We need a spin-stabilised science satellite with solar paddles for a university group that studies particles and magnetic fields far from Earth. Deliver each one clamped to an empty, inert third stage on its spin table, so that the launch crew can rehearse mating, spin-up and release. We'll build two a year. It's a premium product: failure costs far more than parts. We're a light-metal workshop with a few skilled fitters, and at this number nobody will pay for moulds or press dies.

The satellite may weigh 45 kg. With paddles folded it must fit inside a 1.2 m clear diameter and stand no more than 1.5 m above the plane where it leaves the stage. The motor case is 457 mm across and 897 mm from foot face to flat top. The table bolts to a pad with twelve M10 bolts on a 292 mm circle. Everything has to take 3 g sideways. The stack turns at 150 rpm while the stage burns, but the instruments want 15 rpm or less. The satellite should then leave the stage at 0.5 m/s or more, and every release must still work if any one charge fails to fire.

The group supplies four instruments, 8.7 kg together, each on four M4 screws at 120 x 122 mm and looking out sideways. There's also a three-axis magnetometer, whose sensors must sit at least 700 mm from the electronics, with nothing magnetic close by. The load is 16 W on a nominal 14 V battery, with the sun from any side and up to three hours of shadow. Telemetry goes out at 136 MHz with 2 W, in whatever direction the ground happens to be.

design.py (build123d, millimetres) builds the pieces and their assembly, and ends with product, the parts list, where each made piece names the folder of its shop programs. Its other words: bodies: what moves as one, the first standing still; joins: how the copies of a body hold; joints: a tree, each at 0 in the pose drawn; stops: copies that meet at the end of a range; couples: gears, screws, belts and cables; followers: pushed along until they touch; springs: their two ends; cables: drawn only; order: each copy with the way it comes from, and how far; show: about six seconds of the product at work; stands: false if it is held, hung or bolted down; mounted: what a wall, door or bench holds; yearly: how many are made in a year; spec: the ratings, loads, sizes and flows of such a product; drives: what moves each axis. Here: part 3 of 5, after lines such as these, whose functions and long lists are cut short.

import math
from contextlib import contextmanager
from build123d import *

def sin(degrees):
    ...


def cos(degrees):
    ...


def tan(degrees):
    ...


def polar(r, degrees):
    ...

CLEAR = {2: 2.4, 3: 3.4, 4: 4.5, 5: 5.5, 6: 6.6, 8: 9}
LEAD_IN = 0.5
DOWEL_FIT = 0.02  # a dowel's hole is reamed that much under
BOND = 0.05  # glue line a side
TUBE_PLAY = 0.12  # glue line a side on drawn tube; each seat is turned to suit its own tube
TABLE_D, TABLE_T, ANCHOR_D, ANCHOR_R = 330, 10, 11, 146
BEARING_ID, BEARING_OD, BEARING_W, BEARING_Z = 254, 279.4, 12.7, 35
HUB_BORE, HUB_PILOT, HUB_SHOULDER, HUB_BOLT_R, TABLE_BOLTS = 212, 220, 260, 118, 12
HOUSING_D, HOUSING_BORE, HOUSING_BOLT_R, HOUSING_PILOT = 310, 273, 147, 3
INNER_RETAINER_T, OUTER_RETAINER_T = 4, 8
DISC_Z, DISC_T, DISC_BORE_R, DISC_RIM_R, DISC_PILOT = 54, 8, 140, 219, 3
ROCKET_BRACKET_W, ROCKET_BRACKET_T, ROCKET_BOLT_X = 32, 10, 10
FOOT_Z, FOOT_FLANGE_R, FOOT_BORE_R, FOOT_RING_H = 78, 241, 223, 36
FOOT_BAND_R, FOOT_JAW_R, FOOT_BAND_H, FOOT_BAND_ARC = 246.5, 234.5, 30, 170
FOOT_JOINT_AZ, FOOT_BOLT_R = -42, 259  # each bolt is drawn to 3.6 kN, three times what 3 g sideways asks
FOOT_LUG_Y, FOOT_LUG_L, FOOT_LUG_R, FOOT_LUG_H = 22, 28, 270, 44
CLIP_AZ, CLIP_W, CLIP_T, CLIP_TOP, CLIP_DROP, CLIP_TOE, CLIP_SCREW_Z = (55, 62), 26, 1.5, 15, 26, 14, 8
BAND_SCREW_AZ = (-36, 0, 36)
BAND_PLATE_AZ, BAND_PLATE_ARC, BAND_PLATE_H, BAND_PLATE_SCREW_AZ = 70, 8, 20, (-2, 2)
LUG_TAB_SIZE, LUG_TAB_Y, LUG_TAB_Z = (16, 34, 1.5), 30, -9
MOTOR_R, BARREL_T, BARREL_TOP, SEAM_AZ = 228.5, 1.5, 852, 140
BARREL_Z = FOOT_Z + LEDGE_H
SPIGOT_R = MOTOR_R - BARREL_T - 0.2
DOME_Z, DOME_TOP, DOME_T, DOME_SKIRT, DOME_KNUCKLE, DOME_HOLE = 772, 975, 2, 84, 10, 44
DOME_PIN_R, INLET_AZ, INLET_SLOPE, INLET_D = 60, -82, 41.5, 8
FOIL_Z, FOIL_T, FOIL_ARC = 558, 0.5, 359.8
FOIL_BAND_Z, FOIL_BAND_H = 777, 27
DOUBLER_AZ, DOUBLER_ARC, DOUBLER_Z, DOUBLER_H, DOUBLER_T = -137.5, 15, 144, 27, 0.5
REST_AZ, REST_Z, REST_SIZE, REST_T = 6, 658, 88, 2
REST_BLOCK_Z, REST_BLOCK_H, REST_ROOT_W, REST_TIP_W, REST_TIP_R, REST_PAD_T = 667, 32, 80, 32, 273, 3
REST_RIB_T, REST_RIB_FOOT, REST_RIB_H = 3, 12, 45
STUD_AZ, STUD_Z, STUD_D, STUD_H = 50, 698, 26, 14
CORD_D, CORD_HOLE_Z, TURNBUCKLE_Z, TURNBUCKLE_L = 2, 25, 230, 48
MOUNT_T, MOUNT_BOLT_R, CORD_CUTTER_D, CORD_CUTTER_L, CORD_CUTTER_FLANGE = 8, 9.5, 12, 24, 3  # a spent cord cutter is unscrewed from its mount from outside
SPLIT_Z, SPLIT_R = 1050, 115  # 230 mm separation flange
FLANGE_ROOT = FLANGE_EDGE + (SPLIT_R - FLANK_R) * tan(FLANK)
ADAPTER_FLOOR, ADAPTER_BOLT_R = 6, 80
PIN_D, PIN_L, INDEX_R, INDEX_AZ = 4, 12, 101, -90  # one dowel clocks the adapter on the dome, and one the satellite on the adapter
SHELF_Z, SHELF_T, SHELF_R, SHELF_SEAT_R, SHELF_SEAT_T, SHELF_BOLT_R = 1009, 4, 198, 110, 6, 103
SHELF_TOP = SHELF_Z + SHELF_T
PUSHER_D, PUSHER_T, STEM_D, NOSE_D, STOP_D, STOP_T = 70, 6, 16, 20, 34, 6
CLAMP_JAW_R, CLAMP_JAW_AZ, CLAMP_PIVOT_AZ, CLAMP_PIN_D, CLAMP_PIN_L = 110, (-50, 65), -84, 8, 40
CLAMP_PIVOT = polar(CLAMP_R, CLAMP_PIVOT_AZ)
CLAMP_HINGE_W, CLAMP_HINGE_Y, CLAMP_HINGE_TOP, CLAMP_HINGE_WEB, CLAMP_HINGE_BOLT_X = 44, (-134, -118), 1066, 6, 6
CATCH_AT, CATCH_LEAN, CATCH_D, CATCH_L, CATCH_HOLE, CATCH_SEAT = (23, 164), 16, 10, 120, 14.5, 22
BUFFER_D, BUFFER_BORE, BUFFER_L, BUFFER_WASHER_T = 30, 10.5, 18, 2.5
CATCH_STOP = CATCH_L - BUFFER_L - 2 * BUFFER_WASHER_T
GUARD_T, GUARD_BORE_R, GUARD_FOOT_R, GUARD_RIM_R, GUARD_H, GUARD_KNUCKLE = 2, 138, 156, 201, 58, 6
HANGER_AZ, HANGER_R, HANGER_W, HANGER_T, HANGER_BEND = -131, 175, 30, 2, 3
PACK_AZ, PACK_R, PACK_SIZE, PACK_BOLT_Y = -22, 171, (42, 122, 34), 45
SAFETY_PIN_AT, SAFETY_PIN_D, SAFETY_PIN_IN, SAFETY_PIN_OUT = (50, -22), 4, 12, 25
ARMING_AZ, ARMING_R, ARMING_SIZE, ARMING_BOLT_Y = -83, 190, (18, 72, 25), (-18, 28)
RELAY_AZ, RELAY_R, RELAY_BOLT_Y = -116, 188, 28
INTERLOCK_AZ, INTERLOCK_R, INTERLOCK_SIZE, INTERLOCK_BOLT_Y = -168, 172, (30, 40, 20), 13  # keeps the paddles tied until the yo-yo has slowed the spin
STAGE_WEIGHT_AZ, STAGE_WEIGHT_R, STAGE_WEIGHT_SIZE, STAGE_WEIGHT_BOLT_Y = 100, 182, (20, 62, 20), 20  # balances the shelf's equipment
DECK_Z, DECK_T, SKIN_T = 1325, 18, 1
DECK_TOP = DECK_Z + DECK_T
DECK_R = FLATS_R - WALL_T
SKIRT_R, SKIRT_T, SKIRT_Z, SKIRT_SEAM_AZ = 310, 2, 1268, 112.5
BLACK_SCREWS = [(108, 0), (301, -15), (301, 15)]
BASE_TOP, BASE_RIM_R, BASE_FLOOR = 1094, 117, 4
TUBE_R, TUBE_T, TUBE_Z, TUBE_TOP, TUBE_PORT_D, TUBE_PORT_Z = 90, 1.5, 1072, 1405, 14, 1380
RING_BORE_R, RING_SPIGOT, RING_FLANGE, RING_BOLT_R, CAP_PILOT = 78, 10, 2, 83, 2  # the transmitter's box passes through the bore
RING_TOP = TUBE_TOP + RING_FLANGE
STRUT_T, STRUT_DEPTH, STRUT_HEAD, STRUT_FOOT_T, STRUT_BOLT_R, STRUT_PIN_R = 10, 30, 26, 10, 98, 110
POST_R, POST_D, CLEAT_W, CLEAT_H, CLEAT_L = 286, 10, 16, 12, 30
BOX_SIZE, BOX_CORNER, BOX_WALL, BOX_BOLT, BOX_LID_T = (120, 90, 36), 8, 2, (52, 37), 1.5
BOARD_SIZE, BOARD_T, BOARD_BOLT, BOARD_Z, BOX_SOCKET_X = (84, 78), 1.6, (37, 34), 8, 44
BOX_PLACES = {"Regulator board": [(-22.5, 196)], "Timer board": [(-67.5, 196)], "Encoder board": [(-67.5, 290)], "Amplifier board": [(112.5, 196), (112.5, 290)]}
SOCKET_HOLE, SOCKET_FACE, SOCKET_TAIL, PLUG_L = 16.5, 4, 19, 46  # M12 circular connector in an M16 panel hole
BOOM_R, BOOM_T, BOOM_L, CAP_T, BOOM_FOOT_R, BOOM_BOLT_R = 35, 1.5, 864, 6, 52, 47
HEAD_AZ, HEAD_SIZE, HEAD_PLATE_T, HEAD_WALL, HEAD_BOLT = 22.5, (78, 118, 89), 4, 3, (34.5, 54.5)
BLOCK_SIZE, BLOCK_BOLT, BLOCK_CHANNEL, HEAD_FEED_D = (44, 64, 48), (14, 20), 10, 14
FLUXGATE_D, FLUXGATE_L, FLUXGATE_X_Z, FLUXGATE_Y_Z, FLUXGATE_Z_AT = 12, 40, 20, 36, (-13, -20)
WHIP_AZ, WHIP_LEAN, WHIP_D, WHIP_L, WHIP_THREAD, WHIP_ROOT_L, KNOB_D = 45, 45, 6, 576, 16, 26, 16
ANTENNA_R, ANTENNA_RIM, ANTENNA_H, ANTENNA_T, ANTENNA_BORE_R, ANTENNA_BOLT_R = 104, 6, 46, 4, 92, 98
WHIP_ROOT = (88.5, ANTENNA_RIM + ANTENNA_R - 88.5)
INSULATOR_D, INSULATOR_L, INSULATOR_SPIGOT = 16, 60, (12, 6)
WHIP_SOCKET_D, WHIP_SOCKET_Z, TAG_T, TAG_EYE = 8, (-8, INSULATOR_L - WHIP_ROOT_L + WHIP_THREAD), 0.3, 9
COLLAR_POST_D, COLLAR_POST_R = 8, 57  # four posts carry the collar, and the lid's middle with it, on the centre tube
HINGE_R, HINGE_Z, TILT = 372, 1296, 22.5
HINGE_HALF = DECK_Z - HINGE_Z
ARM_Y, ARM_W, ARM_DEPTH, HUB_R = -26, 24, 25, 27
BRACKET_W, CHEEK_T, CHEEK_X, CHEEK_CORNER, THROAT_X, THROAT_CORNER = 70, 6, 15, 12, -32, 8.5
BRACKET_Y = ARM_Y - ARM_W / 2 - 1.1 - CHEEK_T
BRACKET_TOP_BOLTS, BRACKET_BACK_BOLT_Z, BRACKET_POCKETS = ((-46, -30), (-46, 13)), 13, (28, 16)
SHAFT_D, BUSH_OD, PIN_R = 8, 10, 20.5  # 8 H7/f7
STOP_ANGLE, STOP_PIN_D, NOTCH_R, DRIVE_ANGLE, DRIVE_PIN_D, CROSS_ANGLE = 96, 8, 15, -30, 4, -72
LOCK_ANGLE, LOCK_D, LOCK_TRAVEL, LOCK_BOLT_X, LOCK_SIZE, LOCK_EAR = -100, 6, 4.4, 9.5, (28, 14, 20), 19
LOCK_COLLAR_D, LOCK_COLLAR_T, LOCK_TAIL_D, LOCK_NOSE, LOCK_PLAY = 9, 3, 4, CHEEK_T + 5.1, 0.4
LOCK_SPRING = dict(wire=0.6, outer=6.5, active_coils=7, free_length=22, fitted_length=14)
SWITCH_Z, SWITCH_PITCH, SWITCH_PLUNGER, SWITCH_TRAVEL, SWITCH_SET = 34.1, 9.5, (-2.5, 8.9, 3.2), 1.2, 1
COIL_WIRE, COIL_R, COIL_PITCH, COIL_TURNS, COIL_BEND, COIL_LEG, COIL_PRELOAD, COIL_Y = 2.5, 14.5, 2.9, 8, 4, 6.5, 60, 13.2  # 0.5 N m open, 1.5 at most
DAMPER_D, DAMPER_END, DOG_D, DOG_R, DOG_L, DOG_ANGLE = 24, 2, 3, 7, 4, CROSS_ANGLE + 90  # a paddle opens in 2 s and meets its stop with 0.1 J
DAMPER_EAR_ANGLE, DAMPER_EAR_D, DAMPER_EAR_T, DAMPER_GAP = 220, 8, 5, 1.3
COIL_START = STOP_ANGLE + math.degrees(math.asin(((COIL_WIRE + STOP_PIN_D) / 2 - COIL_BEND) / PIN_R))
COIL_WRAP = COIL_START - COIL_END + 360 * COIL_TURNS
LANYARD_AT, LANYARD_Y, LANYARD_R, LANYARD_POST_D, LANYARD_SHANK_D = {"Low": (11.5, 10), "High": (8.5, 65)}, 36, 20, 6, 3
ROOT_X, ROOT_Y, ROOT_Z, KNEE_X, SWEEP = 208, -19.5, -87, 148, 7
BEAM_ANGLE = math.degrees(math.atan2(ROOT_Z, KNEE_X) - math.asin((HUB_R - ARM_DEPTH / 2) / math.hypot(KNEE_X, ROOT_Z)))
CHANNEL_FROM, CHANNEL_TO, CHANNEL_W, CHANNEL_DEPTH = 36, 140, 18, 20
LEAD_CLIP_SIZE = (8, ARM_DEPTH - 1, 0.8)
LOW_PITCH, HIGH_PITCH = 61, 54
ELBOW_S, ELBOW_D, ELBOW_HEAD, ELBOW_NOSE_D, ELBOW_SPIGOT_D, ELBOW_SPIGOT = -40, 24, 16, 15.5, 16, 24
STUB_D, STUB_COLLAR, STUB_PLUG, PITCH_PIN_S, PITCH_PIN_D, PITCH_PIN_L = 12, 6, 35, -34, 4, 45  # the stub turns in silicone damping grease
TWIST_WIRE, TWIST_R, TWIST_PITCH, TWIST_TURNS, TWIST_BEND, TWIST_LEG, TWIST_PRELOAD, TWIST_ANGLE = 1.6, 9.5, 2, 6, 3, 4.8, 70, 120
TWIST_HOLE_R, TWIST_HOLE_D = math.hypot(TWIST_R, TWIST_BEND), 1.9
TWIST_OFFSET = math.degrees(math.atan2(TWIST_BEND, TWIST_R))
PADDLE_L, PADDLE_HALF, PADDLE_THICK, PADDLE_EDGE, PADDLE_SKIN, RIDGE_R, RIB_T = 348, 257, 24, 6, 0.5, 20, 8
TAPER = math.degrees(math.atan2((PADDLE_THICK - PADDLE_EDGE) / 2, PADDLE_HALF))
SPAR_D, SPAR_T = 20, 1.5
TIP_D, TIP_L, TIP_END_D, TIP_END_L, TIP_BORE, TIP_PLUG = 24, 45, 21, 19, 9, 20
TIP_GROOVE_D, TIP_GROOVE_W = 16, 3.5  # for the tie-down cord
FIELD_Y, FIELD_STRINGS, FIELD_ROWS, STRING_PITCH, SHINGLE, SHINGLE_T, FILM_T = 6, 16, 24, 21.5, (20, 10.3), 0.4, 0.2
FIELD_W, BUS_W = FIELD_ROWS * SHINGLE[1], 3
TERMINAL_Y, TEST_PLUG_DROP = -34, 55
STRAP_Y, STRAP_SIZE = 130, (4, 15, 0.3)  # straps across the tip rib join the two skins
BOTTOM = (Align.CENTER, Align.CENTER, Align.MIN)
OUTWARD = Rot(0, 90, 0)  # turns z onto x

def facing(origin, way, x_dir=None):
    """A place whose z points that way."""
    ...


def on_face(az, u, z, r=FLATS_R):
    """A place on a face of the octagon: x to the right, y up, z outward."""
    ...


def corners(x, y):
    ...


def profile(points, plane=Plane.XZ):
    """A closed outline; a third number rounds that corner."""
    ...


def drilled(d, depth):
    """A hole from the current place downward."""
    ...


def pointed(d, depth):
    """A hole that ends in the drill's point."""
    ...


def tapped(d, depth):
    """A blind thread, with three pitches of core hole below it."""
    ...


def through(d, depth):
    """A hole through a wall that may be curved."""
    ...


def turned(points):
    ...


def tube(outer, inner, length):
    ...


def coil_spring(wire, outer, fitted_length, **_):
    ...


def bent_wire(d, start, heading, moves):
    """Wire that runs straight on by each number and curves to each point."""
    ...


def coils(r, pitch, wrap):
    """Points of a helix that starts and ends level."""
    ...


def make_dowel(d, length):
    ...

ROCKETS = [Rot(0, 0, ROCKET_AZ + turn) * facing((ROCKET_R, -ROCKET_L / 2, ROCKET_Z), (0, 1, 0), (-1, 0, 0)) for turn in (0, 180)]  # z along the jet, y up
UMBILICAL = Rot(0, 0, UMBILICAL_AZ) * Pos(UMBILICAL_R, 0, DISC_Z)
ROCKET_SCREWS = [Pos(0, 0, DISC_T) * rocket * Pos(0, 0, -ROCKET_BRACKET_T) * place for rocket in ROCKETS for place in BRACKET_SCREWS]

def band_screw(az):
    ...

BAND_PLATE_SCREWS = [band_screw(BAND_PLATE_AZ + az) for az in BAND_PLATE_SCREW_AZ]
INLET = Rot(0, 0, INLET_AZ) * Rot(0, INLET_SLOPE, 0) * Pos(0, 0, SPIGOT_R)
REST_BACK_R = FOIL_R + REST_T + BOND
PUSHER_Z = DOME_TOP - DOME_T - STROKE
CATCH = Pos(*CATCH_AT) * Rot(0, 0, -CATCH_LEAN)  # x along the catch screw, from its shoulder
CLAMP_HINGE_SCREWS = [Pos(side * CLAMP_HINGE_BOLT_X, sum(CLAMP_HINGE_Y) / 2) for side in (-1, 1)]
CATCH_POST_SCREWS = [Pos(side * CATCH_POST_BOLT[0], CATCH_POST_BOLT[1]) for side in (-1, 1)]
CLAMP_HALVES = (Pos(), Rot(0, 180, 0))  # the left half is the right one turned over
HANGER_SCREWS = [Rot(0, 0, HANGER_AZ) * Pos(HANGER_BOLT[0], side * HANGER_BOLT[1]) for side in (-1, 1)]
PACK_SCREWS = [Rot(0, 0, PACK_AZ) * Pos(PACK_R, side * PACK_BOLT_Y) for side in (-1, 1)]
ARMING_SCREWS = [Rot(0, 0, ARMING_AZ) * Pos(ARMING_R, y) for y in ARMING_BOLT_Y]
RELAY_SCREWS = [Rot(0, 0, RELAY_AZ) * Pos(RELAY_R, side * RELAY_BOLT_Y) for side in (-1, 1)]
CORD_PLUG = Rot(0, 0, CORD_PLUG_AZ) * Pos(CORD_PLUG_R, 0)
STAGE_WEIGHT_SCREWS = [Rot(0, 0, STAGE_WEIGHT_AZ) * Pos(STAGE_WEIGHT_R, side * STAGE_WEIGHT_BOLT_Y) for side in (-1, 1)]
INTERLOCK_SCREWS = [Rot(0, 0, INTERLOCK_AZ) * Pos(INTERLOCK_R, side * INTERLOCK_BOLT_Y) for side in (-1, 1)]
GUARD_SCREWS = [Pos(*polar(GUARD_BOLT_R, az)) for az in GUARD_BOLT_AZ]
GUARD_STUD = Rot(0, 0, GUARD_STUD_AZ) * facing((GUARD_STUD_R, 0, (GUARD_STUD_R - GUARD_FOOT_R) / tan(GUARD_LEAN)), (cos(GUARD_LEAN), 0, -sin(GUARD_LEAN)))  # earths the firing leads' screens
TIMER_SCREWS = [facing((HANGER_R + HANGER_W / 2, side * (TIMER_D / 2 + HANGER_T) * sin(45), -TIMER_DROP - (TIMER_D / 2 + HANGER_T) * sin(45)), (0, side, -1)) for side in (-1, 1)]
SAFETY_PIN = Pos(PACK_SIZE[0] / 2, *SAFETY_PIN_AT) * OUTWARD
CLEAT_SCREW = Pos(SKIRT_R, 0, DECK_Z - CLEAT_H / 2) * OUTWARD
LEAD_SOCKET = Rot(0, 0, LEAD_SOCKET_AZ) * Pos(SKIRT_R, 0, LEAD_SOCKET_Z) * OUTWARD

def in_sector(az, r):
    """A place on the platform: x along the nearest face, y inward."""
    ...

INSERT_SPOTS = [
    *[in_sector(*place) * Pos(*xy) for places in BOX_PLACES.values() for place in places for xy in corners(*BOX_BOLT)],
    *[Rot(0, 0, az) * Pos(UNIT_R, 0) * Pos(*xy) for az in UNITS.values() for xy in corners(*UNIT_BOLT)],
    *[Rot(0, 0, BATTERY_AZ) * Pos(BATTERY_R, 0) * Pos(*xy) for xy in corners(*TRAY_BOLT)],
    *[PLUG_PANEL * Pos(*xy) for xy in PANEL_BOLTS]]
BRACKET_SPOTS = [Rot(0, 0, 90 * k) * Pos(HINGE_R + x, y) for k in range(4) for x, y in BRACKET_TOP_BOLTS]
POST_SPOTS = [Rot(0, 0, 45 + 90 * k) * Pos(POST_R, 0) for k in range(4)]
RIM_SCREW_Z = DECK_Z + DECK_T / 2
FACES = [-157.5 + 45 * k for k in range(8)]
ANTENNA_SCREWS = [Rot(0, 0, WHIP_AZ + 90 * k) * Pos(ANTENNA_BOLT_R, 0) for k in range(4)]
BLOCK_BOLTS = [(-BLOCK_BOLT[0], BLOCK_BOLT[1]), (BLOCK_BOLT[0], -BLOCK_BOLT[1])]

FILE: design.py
def make_head_plate():
    with BuildPart() as plate:
        with BuildSketch():
            RectangleRounded(*HEAD_SIZE[:2], 2)
            Circle(HEAD_FEED_D / 2, mode=Mode.SUBTRACT)
            with Locations(*BLOCK_BOLTS):
                Circle(CLEAR[4] / 2, mode=Mode.SUBTRACT)
            with Locations(*corners(*HEAD_BOLT), BLOCK_BOLT):
                Circle(CLEAR[3] / 2, mode=Mode.SUBTRACT)
        extrude(amount=HEAD_PLATE_T)
    return plate.part


def make_head_cover():
    high = HEAD_SIZE[2] - HEAD_PLATE_T
    with BuildPart() as cover:
        with BuildSketch():
            RectangleRounded(*HEAD_SIZE[:2], 2)
        extrude(amount=high)
        with BuildSketch():
            RectangleRounded(HEAD_SIZE[0] - 2 * HEAD_WALL, HEAD_SIZE[1] - 2 * HEAD_WALL, 15)
        extrude(amount=high - 2 * HEAD_WALL, mode=Mode.SUBTRACT)
        with Locations(*[Pos(*xy) * Rot(180, 0, 0) for xy in corners(*HEAD_BOLT)]):
            tapped(3, 10)
    return cover.part


FLUXGATES = [facing((-FLUXGATE_L / 2, 0, FLUXGATE_X_Z), (1, 0, 0)), facing((0, BLOCK_SIZE[1] / 2 - 2 - FLUXGATE_L, FLUXGATE_Y_Z), (0, 1, 0)), Pos(*FLUXGATE_Z_AT, BLOCK_SIZE[2] - 2 - FLUXGATE_L)]


def make_fluxgate_block():
    with BuildPart() as block:
        Box(*BLOCK_SIZE, align=BOTTOM)
        Box(BLOCK_CHANNEL, BLOCK_SIZE[1], BLOCK_CHANNEL, align=BOTTOM, mode=Mode.SUBTRACT)
        with Locations(*FLUXGATES):
            through(FLUXGATE_D + 0.1, BLOCK_SIZE[1])
        with Locations(*BLOCK_BOLTS):
            Hole(CLEAR[4] / 2)
        with Locations(Pos(*BLOCK_BOLT) * Rot(180, 0, 0)):
            drilled(3.1, 6)
    return block.part


def make_fluxgate():
    return make_dowel(FLUXGATE_D, FLUXGATE_L)


# Antenna

WHIP_SEATS = [Rot(0, 0, WHIP_AZ + 90 * k) * Pos(WHIP_ROOT[0], 0, WHIP_ROOT[1]) * Rot(0, WHIP_LEAN, 0) for k in range(4)]


def make_antenna_collar():
    shoulder = ANTENNA_R + ANTENNA_RIM - ANTENNA_H
    inside = ANTENNA_R + ANTENNA_RIM - ANTENNA_T / sin(45)
    with BuildPart() as collar:
        revolve(profile([(ANTENNA_BORE_R, 0), (ANTENNA_R, 0), (ANTENNA_R, ANTENNA_RIM), (shoulder, ANTENNA_H), (BOOM_R + 0.2, ANTENNA_H), (BOOM_R + 0.2, ANTENNA_H - ANTENNA_T),
                         (inside - ANTENNA_H + ANTENNA_T, ANTENNA_H - ANTENNA_T), (ANTENNA_BORE_R, inside - ANTENNA_BORE_R)]), Axis.Z)
        with Locations(*WHIP_SEATS):
            through(INSULATOR_SPIGOT[0] + 0.1, 10)
        with Locations(*[place * Rot(180, 0, 0) for place in ANTENNA_SCREWS]):
            tapped(3, 6)
        with PolarLocations(COLLAR_POST_R, 4), Locations((0, 0, ANTENNA_H)):
            drilled(CLEAR[4], ANTENNA_T)
    return collar.part


def make_whip_insulator():
    spigot, r, low, bore = INSULATOR_SPIGOT[0] / 2, INSULATOR_D / 2, -INSULATOR_SPIGOT[1], WHIP_D / 2 + BOND  # the bore bears the plain shank, so that the thread isn't bent
    with BuildPart() as insulator:
        revolve(profile([(bore, low), (spigot - LEAD_IN, low), (spigot, LEAD_IN + low), (spigot, 0), (r, 0), (r, INSULATOR_L - 20), (r - 2, INSULATOR_L), (bore, INSULATOR_L)]), Axis.Z)
        with Locations(Pos(0, 0, low) * Rot(180, 0, 0)):
            pointed(WHIP_SOCKET_D + 2 * BOND, WHIP_SOCKET_Z[1] - low)
    return insulator.part


def make_whip_socket():
    r, (low, top) = WHIP_SOCKET_D / 2, WHIP_SOCKET_Z
    with BuildPart() as socket:
        revolve(profile([(0, low), (r, low), (r, top - 0.3), (r - 0.3, top), (0, top)]), Axis.Z)
        with Locations((0, 0, top)):
            tapped(WHIP_D, WHIP_THREAD + 2)
        with Locations(Pos(0, 0, low) * Rot(180, 0, 0)):
            tapped(3, 7)
    return socket.part


def make_whip():
    return turned([(0, 0), (WHIP_D / 2, 0), (WHIP_D / 2, WHIP_L), (0, WHIP_L)])


def make_whip_knob():
    with BuildPart() as knob:
        Sphere(KNOB_D / 2)
        split(bisect_by=Plane.XY.offset(-6), keep=Keep.TOP)
        with Locations(Pos(0, 0, -6) * Rot(180, 0, 0)):
            drilled(WHIP_D + 0.1, 8)
    return knob.part


# Paddle hinge

def along_shaft(r, angle, y, way=1):
    """A place whose z runs along the hinge's shaft."""
    return facing((r * cos(angle), y, r * sin(angle)), (0, way, 0), (1, 0, 0))


LOCK = along_shaft(PIN_R, LOCK_ANGLE, BRACKET_Y, -1)
LOCK_BOLTS = [(-LOCK_BOLT_X, 0), (LOCK_BOLT_X, 0)]
DAMPER_SCREW = along_shaft(PIN_R, DAMPER_EAR_ANGLE, BRACKET_Y + BRACKET_W)


def make_hinge_bracket():
    far = BRACKET_Y + BRACKET_W
    with BuildPart() as bracket:
        extrude(profile([(-70, -HINGE_HALF), (CHEEK_X, -HINGE_HALF, CHEEK_CORNER), (CHEEK_X, HINGE_HALF, CHEEK_CORNER), (-70, HINGE_HALF)], Plane.XZ.offset(-BRACKET_Y)), BRACKET_W, dir=(0, 1, 0))
        with BuildSketch():
            with Locations((-HINGE_R, 0)):
                Circle(SKIRT_R)
            with Locations((THROAT_X, BRACKET_Y + BRACKET_W / 2)):
                RectangleRounded(80, BRACKET_W - 2 * CHEEK_T, THROAT_CORNER, align=(Align.MIN, Align.CENTER))
        extrude(amount=HINGE_HALF, both=True, mode=Mode.SUBTRACT)
        for y, way, deep in zip((BRACKET_Y, far), (1, -1), BRACKET_POCKETS):
            with BuildSketch(Plane.XZ.offset(-y)):
                with Locations((-47, -7)):
                    RectangleRounded(20, 34, 5.5)
            extrude(amount=deep, dir=(0, way, 0), mode=Mode.SUBTRACT)
        with Locations(along_shaft(0, 0, far)):
            drilled(BUSH_OD, BRACKET_W)
        with Locations(along_shaft(PIN_R, STOP_ANGLE, far)):
            drilled(STOP_PIN_D - DOWEL_FIT, BRACKET_W)
        with Locations(along_shaft(PIN_R, LOCK_ANGLE, far)):
            drilled(LOCK_D, BRACKET_W)  # a 2 mm rod through the far hole pushes the lock pin back for folding
        with Locations(LOCK), Locations(*LOCK_BOLTS):
            drilled(3, CHEEK_T)
        with Locations(DAMPER_SCREW):
            drilled(CLEAR[3], CHEEK_T)
        with Locations(*[along_shaft(*at, far) for at in LANYARD_AT.values()]):
            drilled(LANYARD_SHANK_D, CHEEK_T)
        with Locations(*[(x, y, HINGE_HALF) for x, y in BRACKET_TOP_BOLTS]):
            tapped(5, 13.5)
        with Locations(*[Pos(THROAT_X, 0, side * BRACKET_BACK_BOLT_Z) * OUTWARD for side in (-1, 1)]):
            drilled(CLEAR[5], 35)
    return bracket.part


def make_hinge_shaft():
    r, length = SHAFT_D / 2 - 0.015, BRACKET_W + 2
    with BuildPart() as shaft:
        revolve(profile([(0, 0), (r - LEAD_IN, 0), (r, LEAD_IN), (r, length - LEAD_IN), (r - LEAD_IN, length), (0, length)]), Axis.Z)
        with Locations(Pos(0, 0, ARM_Y - BRACKET_Y + 1) * OUTWARD):
            through(3, SHAFT_D)
    return shaft.part


DAMPER_Y = ARM_Y + ARM_W / 2
DAMPER_L = BRACKET_Y + BRACKET_W - CHEEK_T - DAMPER_GAP - DAMPER_Y


def make_damper_rotor():
    bore, r = SHAFT_D / 2 + 0.1, DAMPER_D / 2
    with BuildPart() as rotor:
        revolve(profile([(bore, 0), (r - LEAD_IN, 0), (r, LEAD_IN), (r, DAMPER_END), (bore + 1.5, DAMPER_END), (bore + 1.5, DAMPER_L), (bore, DAMPER_L)]), Axis.Z)
        with Locations((0, 0, -DOG_L)), PolarLocations(DOG_R, 2):
            Cylinder(DOG_D / 2, DOG_L, align=BOTTOM)  # dogs, in the arm's hub
    return rotor.part


def make_damper_case():
    with BuildPart() as case:
        with BuildSketch(Plane.XY.offset(DAMPER_L)):
            SlotCenterPoint((PIN_R / 2, 0), (PIN_R, 0), DAMPER_EAR_D + 4)  # ear, screwed to the cheek
        extrude(amount=-DAMPER_END)
        with Locations((PIN_R, 0, DAMPER_L + DAMPER_GAP)):
            Cylinder(DAMPER_EAR_D / 2, DAMPER_EAR_T, align=(Align.CENTER, Align.CENTER, Align.MAX))
            drilled(3, DAMPER_EAR_T)
        with Locations((0, 0, DAMPER_END + 0.1)):
            Cylinder(DAMPER_D / 2, DAMPER_L - DAMPER_END - 0.1, align=BOTTOM)
        Hole(SHAFT_D / 2 + 1.65)
    return case.part


COIL_TIP = (COIL_R + COIL_BEND + COIL_LEG, COIL_BEND)


def make_hinge_spring():
    turns = coils(COIL_R, -COIL_PITCH, COIL_WRAP)
    knee = Vector(COIL_R + COIL_BEND, COIL_BEND, turns[-1].Z).rotate(Axis.Z, COIL_WRAP)
    return bent_wire(COIL_WIRE, (COIL_TIP[0], -COIL_BEND, 0), (-1, 0, 0), [COIL_LEG, (COIL_R, 0, 0), *turns, knee, COIL_LEG])  # radial legs, which the pins push squarely


def make_lanyard_post():
    r, shank, neck = LANYARD_POST_D / 2, LANYARD_SHANK_D / 2 + 0.015, LANYARD_Y - BRACKET_Y - BRACKET_W
    return turned([(0, 0.5 - CHEEK_T), (shank - 0.3, 0.5 - CHEEK_T), (shank, 0.8 - CHEEK_T), (shank, 0), (r, 0), (r, neck - 1), (r - 1.5, neck - 1), (r - 1.5, neck + 1), (r, neck + 1), (r, neck + 3), (0, neck + 3)])


def make_lock_pin():
    nose, collar, tail, end = LOCK_D / 2 - 0.04, LOCK_COLLAR_D / 2, LOCK_TAIL_D / 2, LOCK_SIZE[2] + 2
    return turned([(0, -LOCK_NOSE), (nose - LEAD_IN, -LOCK_NOSE), (nose, LEAD_IN - LOCK_NOSE), (nose, 0), (collar, 0), (collar, LOCK_COLLAR_T), (tail, LOCK_COLLAR_T), (tail, end - 0.3), (tail - 0.3, end), (0, end)])


def make_lock_spring():
    return coil_spring(**LOCK_SPRING)


SWITCH = facing((-SWITCH_PLUNGER[0], -SWITCH_PLUNGER[2], SWITCH_Z), (0, 1, 0), (1, 0, 0))


def make_lock_housing():
    wide, high, long = LOCK_SIZE
    with BuildPart() as housing:
        extrude(profile([(-high / 2, 0), (high / 2, 0), (high / 2, long), (-SWITCH_PLUNGER[2], long), (-SWITCH_PLUNGER[2], long + LOCK_EAR), (-high / 2, long + LOCK_EAR)], Plane.YZ), wide / 2, both=True)
        with Locations(Rot(180, 0, 0)):
            drilled(LOCK_COLLAR_D + 0.2, LOCK_COLLAR_T + LOCK_TRAVEL)
            drilled(7, LOCK_COLLAR_T + LOCK_SPRING["fitted_length"])
            drilled(LOCK_TAIL_D + 0.2, long)
            with Locations(*LOCK_BOLTS):
                drilled(CLEAR[3], long)
        with BuildSketch(Plane(SWITCH)):
            with GridLocations(SWITCH_PITCH, 0, 2, 1):
                SlotCenterToCenter(2 * SWITCH_SET, CLEAR[2], rotation=90)  # the switch is set along these
        extrude(amount=-high, mode=Mode.SUBTRACT)
    return housing.part


SPAR = Pos(ROOT_X, ROOT_Y, ROOT_Z) * Rot(0, 0, SWEEP)
ALONG_SPAR = facing((0, 0, 0), (1, 0, 0), (0, 1, 0))  # z along the spar, x across the paddle
BEAM = Pos(*polar(HUB_R - ARM_DEPTH / 2, BEAM_ANGLE + 90)) * Rot(0, 0, BEAM_ANGLE)  # in the arm's side view
ELBOW_SCREW = SPAR * Pos(ELBOW_S - ELBOW_SPIGOT / 2 + 3, 0, ARM_DEPTH / 2)

def arm(tilt):
    """The arm of a paddle that stands tilt degrees down when open."""
    half, side = ARM_DEPTH / 2, Plane.XZ.offset(-ARM_Y)
    flat = lambda x, y: tuple((BEAM * Pos(x, y)).position)[:2]
    knee, pin = half * tan(-BEAM_ANGLE / 2), math.degrees(math.asin(STOP_PIN_D / 2 / PIN_R))
    stop, clear = STOP_ANGLE - pin + tilt, STOP_ANGLE + pin + 90 + 3
    with BuildPart() as piece:
        with BuildSketch(side) as outline:
            Circle(HUB_R)
            add(profile([flat(0, -half), (KNEE_X - knee, ROOT_Z - half, 20), (ROOT_X, ROOT_Z - half), (ROOT_X, ROOT_Z + half), (KNEE_X + knee, ROOT_Z + half, 10), flat(0, half)], Plane.XY))
            fillet(outline.vertices().sort_by_distance((*flat(HUB_R, -half), 0))[0], 5)
            with BuildSketch(mode=Mode.SUBTRACT) as notch:
                Polygon((0, 0), *[polar(2 * HUB_R, stop + (clear - stop) * k / 3) for k in range(4)], align=None)
                Circle(NOTCH_R, mode=Mode.SUBTRACT)
                fillet(notch.vertices().sort_by_distance((0, 0, 0))[:2], 4.2)
        extrude(amount=ARM_W / 2, both=True)
        with Locations(SPAR * Pos(ELBOW_S, 0, 0)):
            Box(60, 60, 60, align=(Align.MIN, Align.CENTER, Align.CENTER), mode=Mode.SUBTRACT)
        with BuildSketch(side.offset(ARM_W / 2)):
            with Locations(BEAM * Pos((CHANNEL_FROM + CHANNEL_TO) / 2, 0)):
                RectangleRounded(CHANNEL_TO - CHANNEL_FROM, CHANNEL_W, 5)
        extrude(amount=-CHANNEL_DEPTH, mode=Mode.SUBTRACT)
        with Locations(along_shaft(0, 0, ARM_Y)):
            through(SHAFT_D, ARM_W)
        with Locations(along_shaft(PIN_R, LOCK_ANGLE + tilt, ARM_Y)):
            through(LOCK_D + LOCK_PLAY, ARM_W)
        with Locations(along_shaft(PIN_R, DRIVE_ANGLE + tilt, ARM_Y)):
            through(DRIVE_PIN_D - DOWEL_FIT, ARM_W)
        with Locations(*[along_shaft(side * DOG_R, DOG_ANGLE + tilt, DAMPER_Y) for side in (-1, 1)]):
            drilled(DOG_D + 0.2, DOG_L + 1)
        with Locations(Pos(0, ARM_Y, 0) * Rot(0, -CROSS_ANGLE - tilt, 0) * Pos(HUB_R + 2, 0, 0) * OUTWARD):
            pointed(5, HUB_R - 10)
            drilled(3, HUB_R + NOTCH_R + 4)
        with Locations(SPAR * Pos(ELBOW_S, 0, 0) * OUTWARD):
            drilled(ELBOW_SPIGOT_D, ELBOW_SPIGOT + 1)
        with Locations(ELBOW_SCREW):
            drilled(3, half)
    return piece.part


def make_low_arm():
    return arm(TILT)


def make_high_arm():
    return arm(-TILT)


def make_lead_clip():
    with BuildPart() as clip:
        with BuildSketch():
            RectangleRounded(*LEAD_CLIP_SIZE[:2], 1)
        extrude(amount=LEAD_CLIP_SIZE[2])
    return clip.part


def elbow_slot(pitch):
    """Half the length of the slot whose ends stop the cross pin."""
    return ELBOW_D / 2 * sin(pitch / 2 + math.degrees(math.asin(PITCH_PIN_D / ELBOW_D)))


def elbow(pitch):
    spigot, r, nose, bore = ELBOW_SPIGOT_D / 2 - BOND, ELBOW_D / 2, ELBOW_NOSE_D / 2, STUB_D / 2
    low, head, top = ELBOW_S - ELBOW_SPIGOT, ELBOW_S + ELBOW_HEAD, -STUB_COLLAR - 0.1
    with BuildPart() as sleeve:
        revolve(profile([(bore, low), (spigot - LEAD_IN, low), (spigot, low + LEAD_IN), (spigot, ELBOW_S), (r, ELBOW_S), (r, head), (nose, head), (nose, top - LEAD_IN), (nose - LEAD_IN, top), (bore + LEAD_IN, top), (bore, top - LEAD_IN)]), Axis.Z)
        with BuildSketch(Plane.YZ):
            with Locations((0, PITCH_PIN_S)):
                RectangleRounded(2 * elbow_slot(pitch), PITCH_PIN_D + 0.2, 1.6)
        extrude(amount=r, both=True, mode=Mode.SUBTRACT)
        with Locations((*polar(TWIST_HOLE_R, TWIST_ANGLE - pitch / 2), head)):
            drilled(TWIST_HOLE_D, 5.5)
    return sleeve.part


def make_low_elbow():
    return elbow(LOW_PITCH)


def make_high_elbow():
    return elbow(HIGH_PITCH)


def make_pitch_spring():
    turns = coils(TWIST_R, TWIST_PITCH, 360 * TWIST_TURNS)
    return bent_wire(TWIST_WIRE, (TWIST_R, -TWIST_BEND, -TWIST_BEND - TWIST_LEG), (0, 0, 1), [TWIST_LEG, (TWIST_R, 0, 0), *turns, turns[-1] + Vector(0, TWIST_BEND, TWIST_BEND), TWIST_LEG])


# Solar paddle

SPAR_PLUG_R = SPAR_D / 2 - SPAR_T - TUBE_PLAY


def make_spar_stub():
    r, low = STUB_D / 2 - 0.025, ELBOW_S - ELBOW_SPIGOT + 1
    with BuildPart() as stub:
        revolve(profile([(0, low), (r - LEAD_IN, low), (r, low + LEAD_IN), (r, -STUB_COLLAR), (ELBOW_D / 2, -STUB_COLLAR), (ELBOW_D / 2, 0), (SPAR_PLUG_R, 0), (SPAR_PLUG_R, STUB_PLUG - 1), (SPAR_PLUG_R - 1, STUB_PLUG), (0, STUB_PLUG)]), Axis.Z)
        with Locations(Pos(0, 0, PITCH_PIN_S) * OUTWARD):
            through(PITCH_PIN_D - DOWEL_FIT, STUB_D)
        with Locations(Pos(*polar(TWIST_HOLE_R, TWIST_ANGLE + 2 * TWIST_OFFSET), -STUB_COLLAR) * Rot(180, 0, 0)):
            drilled(TWIST_HOLE_D, STUB_COLLAR - 0.8)
    return stub.part


def make_pitch_pin():
    with BuildPart() as pin:
        add(make_dowel(PITCH_PIN_D, PITCH_PIN_L))
        with Locations(Pos(0, 0, PITCH_PIN_L / 2 + LANYARD_R) * OUTWARD):
            through(1.5, PITCH_PIN_D)  # for the lanyard
    return pin.part


def make_spar():
    return tube(SPAR_D, SPAR_D - 2 * SPAR_T, PADDLE_L)


def make_spar_tip():
    r, end, top, neck, lip = TIP_D / 2, TIP_END_D / 2, TIP_L + TIP_END_L, TIP_GROOVE_D / 2, TIP_L + TIP_GROOVE_W
    return turned([(TIP_BORE / 2, -TIP_PLUG), (SPAR_PLUG_R - 1, -TIP_PLUG), (SPAR_PLUG_R, 1 - TIP_PLUG), (SPAR_PLUG_R, 0), (r, 0), (r, TIP_L - 1.5), (end, TIP_L), (neck, TIP_L), (neck, lip), (end, lip),
                   (end, top - LEAD_IN), (end - LEAD_IN, top), (TIP_BORE / 2, top)])


def make_paddle_rib():
    mid, edge = PADDLE_THICK / 2, PADDLE_EDGE / 2
    with BuildPart() as rib:
        extrude(profile([(PADDLE_HALF, -edge), (PADDLE_HALF, edge), (0, mid, RIDGE_R), (-PADDLE_HALF, edge), (-PADDLE_HALF, -edge), (0, -mid, RIDGE_R)], Plane.XY), RIB_T)
        Hole(SPAR_D / 2 + TUBE_PLAY)
    return rib.part


def make_rib_strap():
    with BuildPart() as strap:
        with BuildSketch():
            RectangleRounded(*STRAP_SIZE[:2], 0.5)
        extrude(amount=STRAP_SIZE[2])
    return strap.part


def make_edge_strip():
    with BuildPart() as strip:
        Box(PADDLE_L - 2 * RIB_T, PADDLE_EDGE, PADDLE_EDGE, align=(Align.MIN, Align.MAX, Align.CENTER))
    return strip.part


def make_paddle_core():
    near, far = SPAR_D / 2 + BOND, PADDLE_HALF - PADDLE_EDGE - BOND
    half = lambda y: PADDLE_THICK / 2 - y * tan(TAPER)
    with BuildPart() as core:
        extrude(profile([(near, -half(near)), (far, -half(far)), (far, half(far)), (near, half(near))], Plane.YZ), PADDLE_L / 2 - RIB_T, both=True)
    return core.part


def make_paddle_skin():
    t, mid, edge = PADDLE_SKIN, PADDLE_THICK / 2, PADDLE_EDGE / 2
    lip = (PADDLE_HALF + t * sin(TAPER), edge + t * cos(TAPER))
    with BuildPart() as skin:
        extrude(profile([(PADDLE_HALF, edge), lip, (0, mid + t / cos(TAPER), RIDGE_R + t), (-lip[0], lip[1]), (-PADDLE_HALF, edge), (0, mid, RIDGE_R)], Plane.YZ), PADDLE_L / 2, both=True)
    return skin.part


def make_cell_field():
    """Strings of overlapping cells between two bus strips."""
    steps = [(k * SHINGLE[1], z) for k in range(1, FIELD_ROWS + 1) for z in (FILM_T + 2 * SHINGLE_T, FILM_T + SHINGLE_T)]
    gap = STRING_PITCH - SHINGLE[0]
    with BuildPart() as field:
        extrude(profile([(0, 0), (0, FILM_T + SHINGLE_T), *steps[:-1], (FIELD_W, 0)], Plane.YZ), (FIELD_STRINGS * STRING_PITCH - gap) / 2, both=True)
        with Locations((0, FIELD_W / 2)), GridLocations(STRING_PITCH, 0, FIELD_STRINGS - 1, 1):
            Box(gap, FIELD_W - 2 * BUS_W, 4, mode=Mode.SUBTRACT)
    return field.part


def make_paddle_terminal():
    with BuildPart() as terminal:
        with BuildSketch():
            RectangleRounded(26, 14, 4)
        extrude(amount=10)
    return terminal.part


def make_test_plug():
    with BuildPart() as plug:
        with BuildSketch():
            RectangleRounded(24, 11, 3)
        extrude(amount=-14)
    return plug.part


HYBRID_INPUT = facing((0, -28, -14), (0, -1, 0), (1, 0, 0))  # SMA


def make_antenna_hybrid():
    with BuildPart() as hybrid:
        with BuildSketch():
            RectangleRounded(44, 56, 4)
        extrude(amount=-22)
        with GridLocations(0, 36, 1, 2):
            drilled(3, 7)
        with Locations(HYBRID_INPUT):
            Cylinder(6.35 / 2, 7, align=BOTTOM)
    return hybrid.part


# Where each copy stands, in the order of assembly. Every screw, stud and plain nut is set in thread-locking compound.

PLACES, BODIES, JOINS, STANDARD, STEPS = {}, {"table": []}, [], {}, [[]]
UP, DOWN, OUT, IN = (0, 0, 1), (0, 0, -1), (1, 0, 0), (-1, 0, 0)
FLIP = Rot(180, 0, 0)


def spot(place, *xyz):
    return [round(v, 3) for v in (place * Pos(*xyz or (0, 0, 0))).position]


def heading(place, way):
    return [round(v, 5) + 0.0 for v in (place * Pos(way)).position - place.position]


def put(body, piece, *places, way=UP, travel=60, path=None, **more):
    """Sets copies of a piece on a body. They come from that way, or along that path, in their own coordinates."""
    names = []
    for place in places:
        PLACES.setdefault(piece, []).append(place)
        names.append(f"{piece}-{len(PLACES[piece])}")
        step = {"path": [heading(place, move) for move in path]} if path else {"from": heading(place, way), "travel": travel}
        if len(names) > 1 and all(STEPS[-1][-1].get(key) == value for key, value in step.items()):
            STEPS[-1][-1]["put"].append(names[-1])
        else:
            STEPS[-1].append({"put": [names[-1]], **step, **more})
    BODIES.setdefault(body, []).extend(names)
    return names


def as_one_unit():
    """The last two steps are one: the parts of a bought unit."""
    last = STEPS[-1].pop()
    STEPS[-1][-1]["put"] += last["put"]


@contextmanager
def built_aside(name, way=None, travel=None, **more):
    """What is put inside the block is built first, and then comes in as one."""
    STEPS.append([])
    yield
    steps = STEPS.pop()
    STEPS[-1] += [{"group": name, "steps": steps}, {"put": ["@" + name], **({"from": list(way), "travel": travel} if way else {}), **more}]


def join(how, copies, *others):
    JOINS.extend([copy, other, how] for copy in copies for other in others)


def screws(body, d, length, *places, kind="Cap"):
    name, standard = f"{kind} screw M{d}x{length}", {"Cap": "ISO4762", "Button": "ISO7380", "Set": "ISO4026", "Brass": "ISO4762"}[kind]
    STANDARD[name] = {"bought": f"{standard} M{d}x{length}", "finish": "brass" if kind == "Brass" else "stainless steel"}
    return put(body, name, *places, travel=length + 2)


def nuts(body, d, *places, travel=14, path=None, locking=False):
    name, standard = (f"Lock nut M{d}", "ISO7040") if locking else (f"Nut M{d}", "ISO4032")
    STANDARD[name] = {"bought": f"{standard} M{d}", "finish": "stainless steel"}
    return put(body, name, *places, travel=travel, path=path)


def clinch_nuts(body, d, sheet, *places):
    STANDARD[f"Clinch nut M{d}"] = {"bought": f"CLINCH M{d}", "finish": "stainless steel"}
    join("press", put(body, f"Clinch nut M{d}", *places, travel=5), sheet)


def dowels(body, d, length, host, *places, way=UP):
    STANDARD[f"Dowel {d}x{length}"] = {"bought": f"ISO2338 {d}x{length}", "finish": "stainless steel"}
    names = put(body, f"Dowel {d}x{length}", *places, way=way, travel=length + 5)
    join("press", names, host)
    return names


def socket(place, wall, piece="Socket"):
    """A panel socket with its nut behind a wall that thick."""
    put("satellite", piece, place, travel=SOCKET_TAIL + 3)
    put("satellite", "Socket nut", place * Pos(0, 0, -wall) * FLIP, travel=SOCKET_TAIL)


def plug(place, piece="Plug"):
    return put("satellite", piece, place * Pos(0, 0, SOCKET_FACE), travel=12)


def ring(r, count, z, start=0):
    return [Rot(0, 0, start + 360 * k / count) * Pos(r, 0, z) for k in range(count)]


def lifted(places, z, flip=False):
    return [Pos(0, 0, z) * place * (FLIP if flip else Pos()) for place in places]


def build_spin_table():
    put("table", "Table plate", Pos())
    put("table", "Table hub", Pos(0, 0, TABLE_T))
    with built_aside("turntable", UP, 60):
        put("stage", "Turntable", Pos(0, 0, DISC_Z))
        put("stage", "Rocket bracket", *[place * Pos(0, 0, -ROCKET_BRACKET_T) for place in ROCKETS], way=(0, -1, 0))
        screws("stage", 4, 16, *ROCKET_SCREWS)
        put("stage", "Umbilical connector", UMBILICAL * FLIP)
        screws("stage", 4, 16, UMBILICAL * Pos(0, 0, DISC_T))
        put("stage", "Bearing housing", Pos(0, 0, BEARING_Z), way=DOWN)
        put("stage", "Bearing outer", Pos(0, 0, BEARING_Z), way=DOWN)
        for body, piece in (("stage", "Bearing balls"), ("table", "Bearing inner")):
            put(body, piece, Pos(0, 0, BEARING_Z), way=DOWN)
            as_one_unit()
        put("stage", "Outer retainer", Pos(0, 0, BEARING_Z - OUTER_RETAINER_T), way=DOWN)
        screws("stage", 5, 35, *ring(HOUSING_BOLT_R, TABLE_BOLTS, DISC_Z + DISC_T))
    put("table", "Inner retainer", Pos(0, 0, BEARING_Z + BEARING_W))
    screws("table", 6, 50, *ring(HUB_BOLT_R, TABLE_BOLTS, BEARING_Z + BEARING_W + INNER_RETAINER_T))


STUDS = [place * OUTWARD for place in ring(MOTOR_R, 4, STUD_Z, STUD_AZ)]  # the two at the rear carry the cord cutters
CORD_CUTTERS = [place * Pos(0, 0, MOUNT_T) for place in STUDS[:2]]
TURNBUCKLE = Rot(0, 0, STUD_AZ + 45) * facing((MOTOR_R + 5, 0, TURNBUCKLE_Z), (0, 1, 0))


def build_motor():
    with built_aside("motor case", UP, 60):
        rim, = put("stage", "Foot ring", Pos(0, 0, FOOT_Z))
        barrel, = put("stage", "Barrel", Pos(0, 0, BARREL_Z))
        doubler = Rot(0, 0, DOUBLER_AZ) * Pos(0, 0, DOUBLER_Z)
        join("glue", [rim, *put("stage", "Barrel band", doubler, travel=720), *put("stage", "Foil", Pos(0, 0, FOIL_Z), travel=320)], barrel)
        join("glue", put("stage", "Foil band", Pos(0, 0, FOIL_BAND_Z), travel=100), "Foil-1")
        join("glue", put("stage", "Doubler", doubler, way=OUT), barrel)
        for place in ring(0, 4, 0, REST_AZ):
            plate, = put("stage", "Rest plate", place * Pos(0, 0, REST_Z), way=OUT)
            block, = put("stage", "Rest block", place * Pos(0, 0, REST_BLOCK_Z), way=OUT)
            join("glue", [barrel, block], plate)
            join("glue", put("stage", "Rest rib", place * Pos(REST_BACK_R, REST_RIB_T / 2, REST_BLOCK_Z + REST_BLOCK_H) * Rot(90, 0, 0), way=OUT), block, plate)
            join("glue", put("stage", "Rest pad", place * facing((REST_TIP_R, 0, REST_BLOCK_Z + REST_BLOCK_H / 2), OUT, (0, 1, 0))), block)
        with built_aside("dome", UP, 190):
            dome, = put("stage", "Dome", Pos(0, 0, DOME_Z))
            join("glue", put("stage", "Dome boss", Pos(0, 0, DOME_Z), way=DOWN, travel=300), dome)  # six screws hold it in line while its glue sets
            join("glue", put("stage", "Feed-through", Pos(0, 0, DOME_Z) * INLET, travel=15), dome)
        join("glue", [dome], barrel)
        join("glue", put("stage", "Cutter mount", *STUDS[:2], travel=20), barrel)
        put("stage", "Cord stud", *STUDS[2:], travel=20)
        screws("stage", 5, 10, *[place * Pos(0, 0, SPIGOT_R - DOME_T - MOTOR_R - 0.05) * FLIP for place in STUDS])
    for side in (-1, 1):
        half = Rot(0, 0, FOOT_JOINT_AZ + 90 * side) * Pos(0, 0, FOOT_Z)
        with built_aside(f"foot band {side + 2}", heading(half, OUT), 280):
            band, = put("stage", "Foot band", half)
            join("weld", put("stage", "Foot lug", half * Rot(0, 0, -90), half * Rot(0, 0, 90) * FLIP, way=OUT), band)
            put("stage", "Band clip", *[half * Rot(0, 0, az) * Pos(FOOT_BAND_R, 0, 0) for az in CLIP_AZ], way=OUT)
            put("stage", "Band plate", half * Pos(0, 0, CLIP_TOP - BAND_PLATE_H), way=polar(1, BAND_PLATE_AZ))
            held = [*[band_screw(az) for az in CLIP_AZ], *BAND_PLATE_SCREWS]
            screws("stage", 4, 10, *[half * place * Pos(0, 0, CLIP_T) for place in held], *[half * band_screw(az) for az in BAND_SCREW_AZ], kind="Button")
    join("glue", put("stage", "Lug tab", on_face(FOOT_JOINT_AZ, -LUG_TAB_Y, FOOT_Z + LUG_TAB_Z, FOOT_LUG_R)), "Foot lug-2")
    for place in ring(FOOT_BOLT_R, 2, FOOT_Z, FOOT_JOINT_AZ):
        cutter = put("stage", "Bolt cutter", place * OUTWARD)  # a dummy without leads, as the empty stage stays on its table
        join("clamp", cutter, *screws("stage", 8, 110, place * facing((0, -FOOT_LUG_Y - FOOT_LUG_L, 0), (0, -1, 0))))
        nuts("stage", 8, place * facing((0, FOOT_LUG_Y + FOOT_LUG_L, 0), (0, 1, 0)), locking=True)


CLAMPS = {body: Pos(0, 0, SPLIT_Z) * half for body, half in zip(("right clamp", "left clamp"), CLAMP_HALVES)}
HANGER = Rot(0, 0, HANGER_AZ) * Pos(0, 0, SHELF_Z)
PACK = Rot(0, 0, PACK_AZ) * Pos(PACK_R, 0, SHELF_Z)
ARMING = Rot(0, 0, ARMING_AZ) * Pos(ARMING_R, 0, SHELF_Z)
RELAY = Rot(0, 0, RELAY_AZ) * Pos(RELAY_R, 0, SHELF_TOP)
INTERLOCK = Rot(0, 0, INTERLOCK_AZ) * Pos(INTERLOCK_R, 0, SHELF_Z)


def build_separation_fitting():
    with built_aside("separation fitting", UP, 60):
        adapter, = put("stage", "Adapter", Pos(0, 0, DOME_TOP))
        join("press", put("stage", "Pusher guide", Pos(0, 0, DOME_TOP), travel=90), adapter)
        put("stage", "Push spring", Pos(0, 0, DOME_TOP + ADAPTER_FLOOR), travel=90)
        put("pusher", "Pusher", Pos(0, 0, PUSHER_Z), travel=130)
        put("pusher", "Pusher stop", Pos(0, 0, PUSHER_Z - STOP_T), way=DOWN)
        screws("pusher", 6, 16, Pos(0, 0, PUSHER_Z - STOP_T) * FLIP)
        dowels("stage", PIN_D, PIN_L, adapter, Pos(DOME_PIN_R, 0, DOME_TOP + ADAPTER_FLOOR - PIN_L), Pos(*polar(INDEX_R, INDEX_AZ), SPLIT_Z - FLANGE_ROOT))
        with built_aside("shelf", DOWN, 130):
            put("stage", "Shelf", Pos(0, 0, SHELF_Z))
            pack, = put("stage", "Stage battery", PACK, way=DOWN)
            join("press", put("stage", "Safety pin", PACK * SAFETY_PIN, travel=SAFETY_PIN_IN + 5), pack)  # keeps the battery off until it is drawn before flight
            put("stage", "Despin interlock", INTERLOCK, way=DOWN)
            put("stage", "Stage weight", Rot(0, 0, STAGE_WEIGHT_AZ) * Pos(STAGE_WEIGHT_R, 0, SHELF_Z), way=DOWN)
            put("stage", "Squib connector", *lifted([CORD_PLUG], SHELF_Z, True))
            screws("stage", 4, 12, *lifted([*PACK_SCREWS, *STAGE_WEIGHT_SCREWS, *INTERLOCK_SCREWS, CORD_PLUG], SHELF_TOP))
            hinge, = put("stage", "Clamp hinge", Pos(0, 0, SHELF_TOP))  # its screws are tightened last, when the clamp has centred it
            put("stage", "Catch post", Pos(0, 0, SHELF_TOP))
            screws("stage", 5, 12, *lifted(CLAMP_HINGE_SCREWS + CATCH_POST_SCREWS, SHELF_Z, True))
            put("stage", "Stage relay", RELAY)
            screws("stage", 4, 12, *lifted(RELAY_SCREWS, SHELF_Z, True))
            put("stage", "Arming block", ARMING, way=DOWN)
            for piece, place in zip(("Squib connector", "Terminal post"), ARMING_SCREWS):
                put("stage", piece, Pos(0, 0, SHELF_TOP) * place)
            screws("stage", 4, 35, *lifted(ARMING_SCREWS, SHELF_Z - ARMING_SIZE[2], True))
            put("stage", "Timer hanger", HANGER, way=DOWN)
            screws("stage", 4, 6, *lifted(HANGER_SCREWS, SHELF_Z - HANGER_T, True), kind="Button")
            put("stage", "Stage timer", HANGER, way=OUT)
            screws("stage", 4, 10, *[HANGER * place for place in TIMER_SCREWS], kind="Button")
            with built_aside("guard", UP, 80):
                put("stage", "Guard", Pos(0, 0, SHELF_TOP))
                screws("stage", 4, 10, Pos(0, 0, SHELF_TOP) * GUARD_STUD)
                nuts("stage", 4, Pos(0, 0, SHELF_TOP) * GUARD_STUD * Pos(0, 0, -GUARD_T - 0.05) * FLIP)
            screws("stage", 4, 6, *lifted(GUARD_SCREWS, SHELF_TOP + GUARD_T), kind="Button")
        screws("stage", 4, 10, *lifted(ring(SHELF_BOLT_R, 6, 0), SHELF_Z, True))
    screws("stage", 5, 16, *ring(ADAPTER_BOLT_R, 6, DOME_TOP + ADAPTER_FLOOR))
    for body, half in CLAMPS.items():
        put(body, "Clamp band", half, path=[(30, 0, 0), heading(half, (0, 0, 80))])
        dowels("stage", CLAMP_PIN_D, CLAMP_PIN_L, hinge, Pos(*spot(half, *CLAMP_PIVOT, 0)[:2], CLAMP_HINGE_TOP - CLAMP_PIN_L))
        catch = half * CATCH * OUTWARD
        put("stage", "Kick spring", catch, way=(0, 1, 0), travel=30)
        with built_aside(f"catch of {body}", heading(catch, UP), CATCH_L + 20):
            behind = put("stage", "Catch screw", catch)
            for piece, z in (("Buffer washer", CATCH_L - BUFFER_WASHER_T), ("Catch buffer", CATCH_STOP + BUFFER_WASHER_T), ("Buffer washer", CATCH_STOP)):
                threaded = put("stage", piece, catch * Pos(0, 0, z), way=DOWN, travel=CATCH_L + 20)
                join("glue", threaded, *behind)  # with silicone, as the buffer is renewed after each firing
                behind = threaded


BOX_TOP = BOX_SIZE[2] + BOX_LID_T
BOX_SOCKET = Pos(BOX_SOCKET_X, 0, BOX_TOP)
BOXES = [("Transmitter board", Pos(0, 0, SPLIT_Z + BASE_FLOOR)), *[(board, Pos(0, 0, DECK_TOP) * in_sector(*place)) for board, places in BOX_PLACES.items() for place in places]]


def build_box(board, place):
    many_pins = board in ("Encoder board", "Timer board")
    put("satellite", "Box", place)
    name, = put("satellite", board, place * Pos(0, 0, BOARD_Z))
    screws("satellite", 3, 8, *[place * Pos(*xy, BOARD_Z + BOARD_T) for xy in corners(*BOARD_BOLT)])
    with built_aside(f"lid of {name}", UP, 40):
        put("satellite", "Box lid", place * Pos(0, 0, BOX_SIZE[2]))
        socket(place * BOX_SOCKET, BOX_LID_T, "Signal socket" if many_pins else "Socket")
    screws("satellite", 4, 45, *[place * Pos(*xy, BOX_TOP) for xy in corners(*BOX_BOLT)])
    plug(place * BOX_SOCKET, "Signal plug" if many_pins else "Plug")


def build_frame():
    base, = put("satellite", "Base ring", Pos(0, 0, SPLIT_Z))
    build_box(*BOXES[0])
    column, = put("satellite", "Centre tube", Pos(0, 0, TUBE_Z), travel=90)
    dowels("satellite", 3, 10, base, *ring(STRUT_PIN_R, 4, BASE_TOP - 5))
    put("satellite", "Strut", *ring(0, 4, 0), path=[(0, 0, 8), (250, 0, 0)])
    screws("satellite", 5, 16, *ring(STRUT_BOLT_R, 4, BASE_TOP + STRUT_FOOT_T))
    collar, = put("satellite", "Deck collar", Pos(0, 0, DECK_Z), travel=110)
    with built_aside("skirt", DOWN, 300):
        skirt, = put("satellite", "Skirt", Pos(0, 0, SKIRT_Z))
        join("glue", put("satellite", "Panel cleat", *[place * Rot(0, 0, az) for place in ring(0, 4, 0, 45) for _, az in BLACK_SCREWS[1:]], way=IN), skirt)
        put("satellite", "Skirt cleat", *ring(0, 4, 0, 45))
        screws("satellite", 3, 10, *[place * CLEAT_SCREW for place in ring(0, 4, 0, 45)], kind="Button")
        for place in ring(0, 4, 0):
            socket(place * LEAD_SOCKET, SKIRT_T + 0.2)
    with built_aside("platform", UP, 100):
        lower, = put("satellite", "Deck skin", Pos(0, 0, DECK_Z))
        filling = put("satellite", "Deck core", Pos(0, 0, DECK_Z + SKIN_T)) + put("satellite", "Rim bar", *[on_face(az, 0, RIM_SCREW_Z, DECK_R) for az in FACES])
        join("glue", filling, lower, *put("satellite", "Deck skin", Pos(0, 0, DECK_TOP - SKIN_T)))
        join("glue", put("satellite", "Insert", *lifted(INSERT_SPOTS, DECK_Z)) + put("satellite", "Spool", *lifted(BRACKET_SPOTS + POST_SPOTS, DECK_Z)), filling[0])
    join("glue", [base, collar, *put("satellite", "Tube ring", Pos(0, 0, TUBE_TOP))], column)
    join("glue", [lower], collar)
    with built_aside("tube cap", UP, 60):  # comes off with the boom to reach the transmitter
        put("satellite", "Tube cap", Pos(0, 0, RING_TOP))
        put("satellite", "Collar post", *ring(COLLAR_POST_R, 4, RING_TOP + CAP_T))
        screws("satellite", 4, 12, *lifted(ring(COLLAR_POST_R, 4, 0), RING_TOP, True))
    screws("satellite", 4, 12, *ring(RING_BOLT_R, 6, RING_TOP + CAP_T))
    put("satellite", "Post", *lifted(POST_SPOTS, DECK_TOP))
    screws("satellite", 5, 40, *lifted(POST_SPOTS, DECK_Z - CLEAT_H, True))


HINGES = [Rot(0, 0, 90 * k) * Pos(HINGE_R, 0, HINGE_Z) for k in range(4)]
SIDES = ("right", "rear", "left", "front")
LEVELS = (("Low", TILT, LOW_PITCH), ("High", -TILT, HIGH_PITCH)) * 2
ARMS = [hinge * Rot(0, tilt, 0) for hinge, (_, tilt, _) in zip(HINGES, LEVELS)]
PADDLES = [place * SPAR * Rot(-pitch, 0, 0) for place, (_, _, pitch) in zip(ARMS, LEVELS)]
round_shaft = lambda y, angle: facing((0, y, 0), (0, 1, 0), (cos(angle), 0, sin(angle)))
HINGE_COIL = round_shaft(COIL_Y, COIL_START)
PITCH_COIL = ALONG_SPAR * Rot(0, 0, TWIST_ANGLE + TWIST_OFFSET) * Pos(0, 0, (ELBOW_S + ELBOW_HEAD - STUB_COLLAR - TWIST_PITCH * TWIST_TURNS) / 2)
TERMINAL = facing((0, TERMINAL_Y, 0), (-1, 0, 0), (0, 1, 0))
TEST_PLUGS = [Pos(*spot(place * SPAR, ELBOW_S - 4, 0, 0)) * Rot(0, 0, 90 * k) * Pos(0, 0, -TEST_PLUG_DROP) for k, place in enumerate(ARMS)]
CHANNELS = [place * Rot(90, 0, 0) * BEAM * Pos(0, 0, ARM_W / 2 - ARM_Y) for place in ARMS]  # on each arm's open side, z outward
LANYARD_POSTS = [hinge * along_shaft(*LANYARD_AT[level], BRACKET_Y + BRACKET_W) for hinge, (level, _, _) in zip(HINGES, LEVELS)]
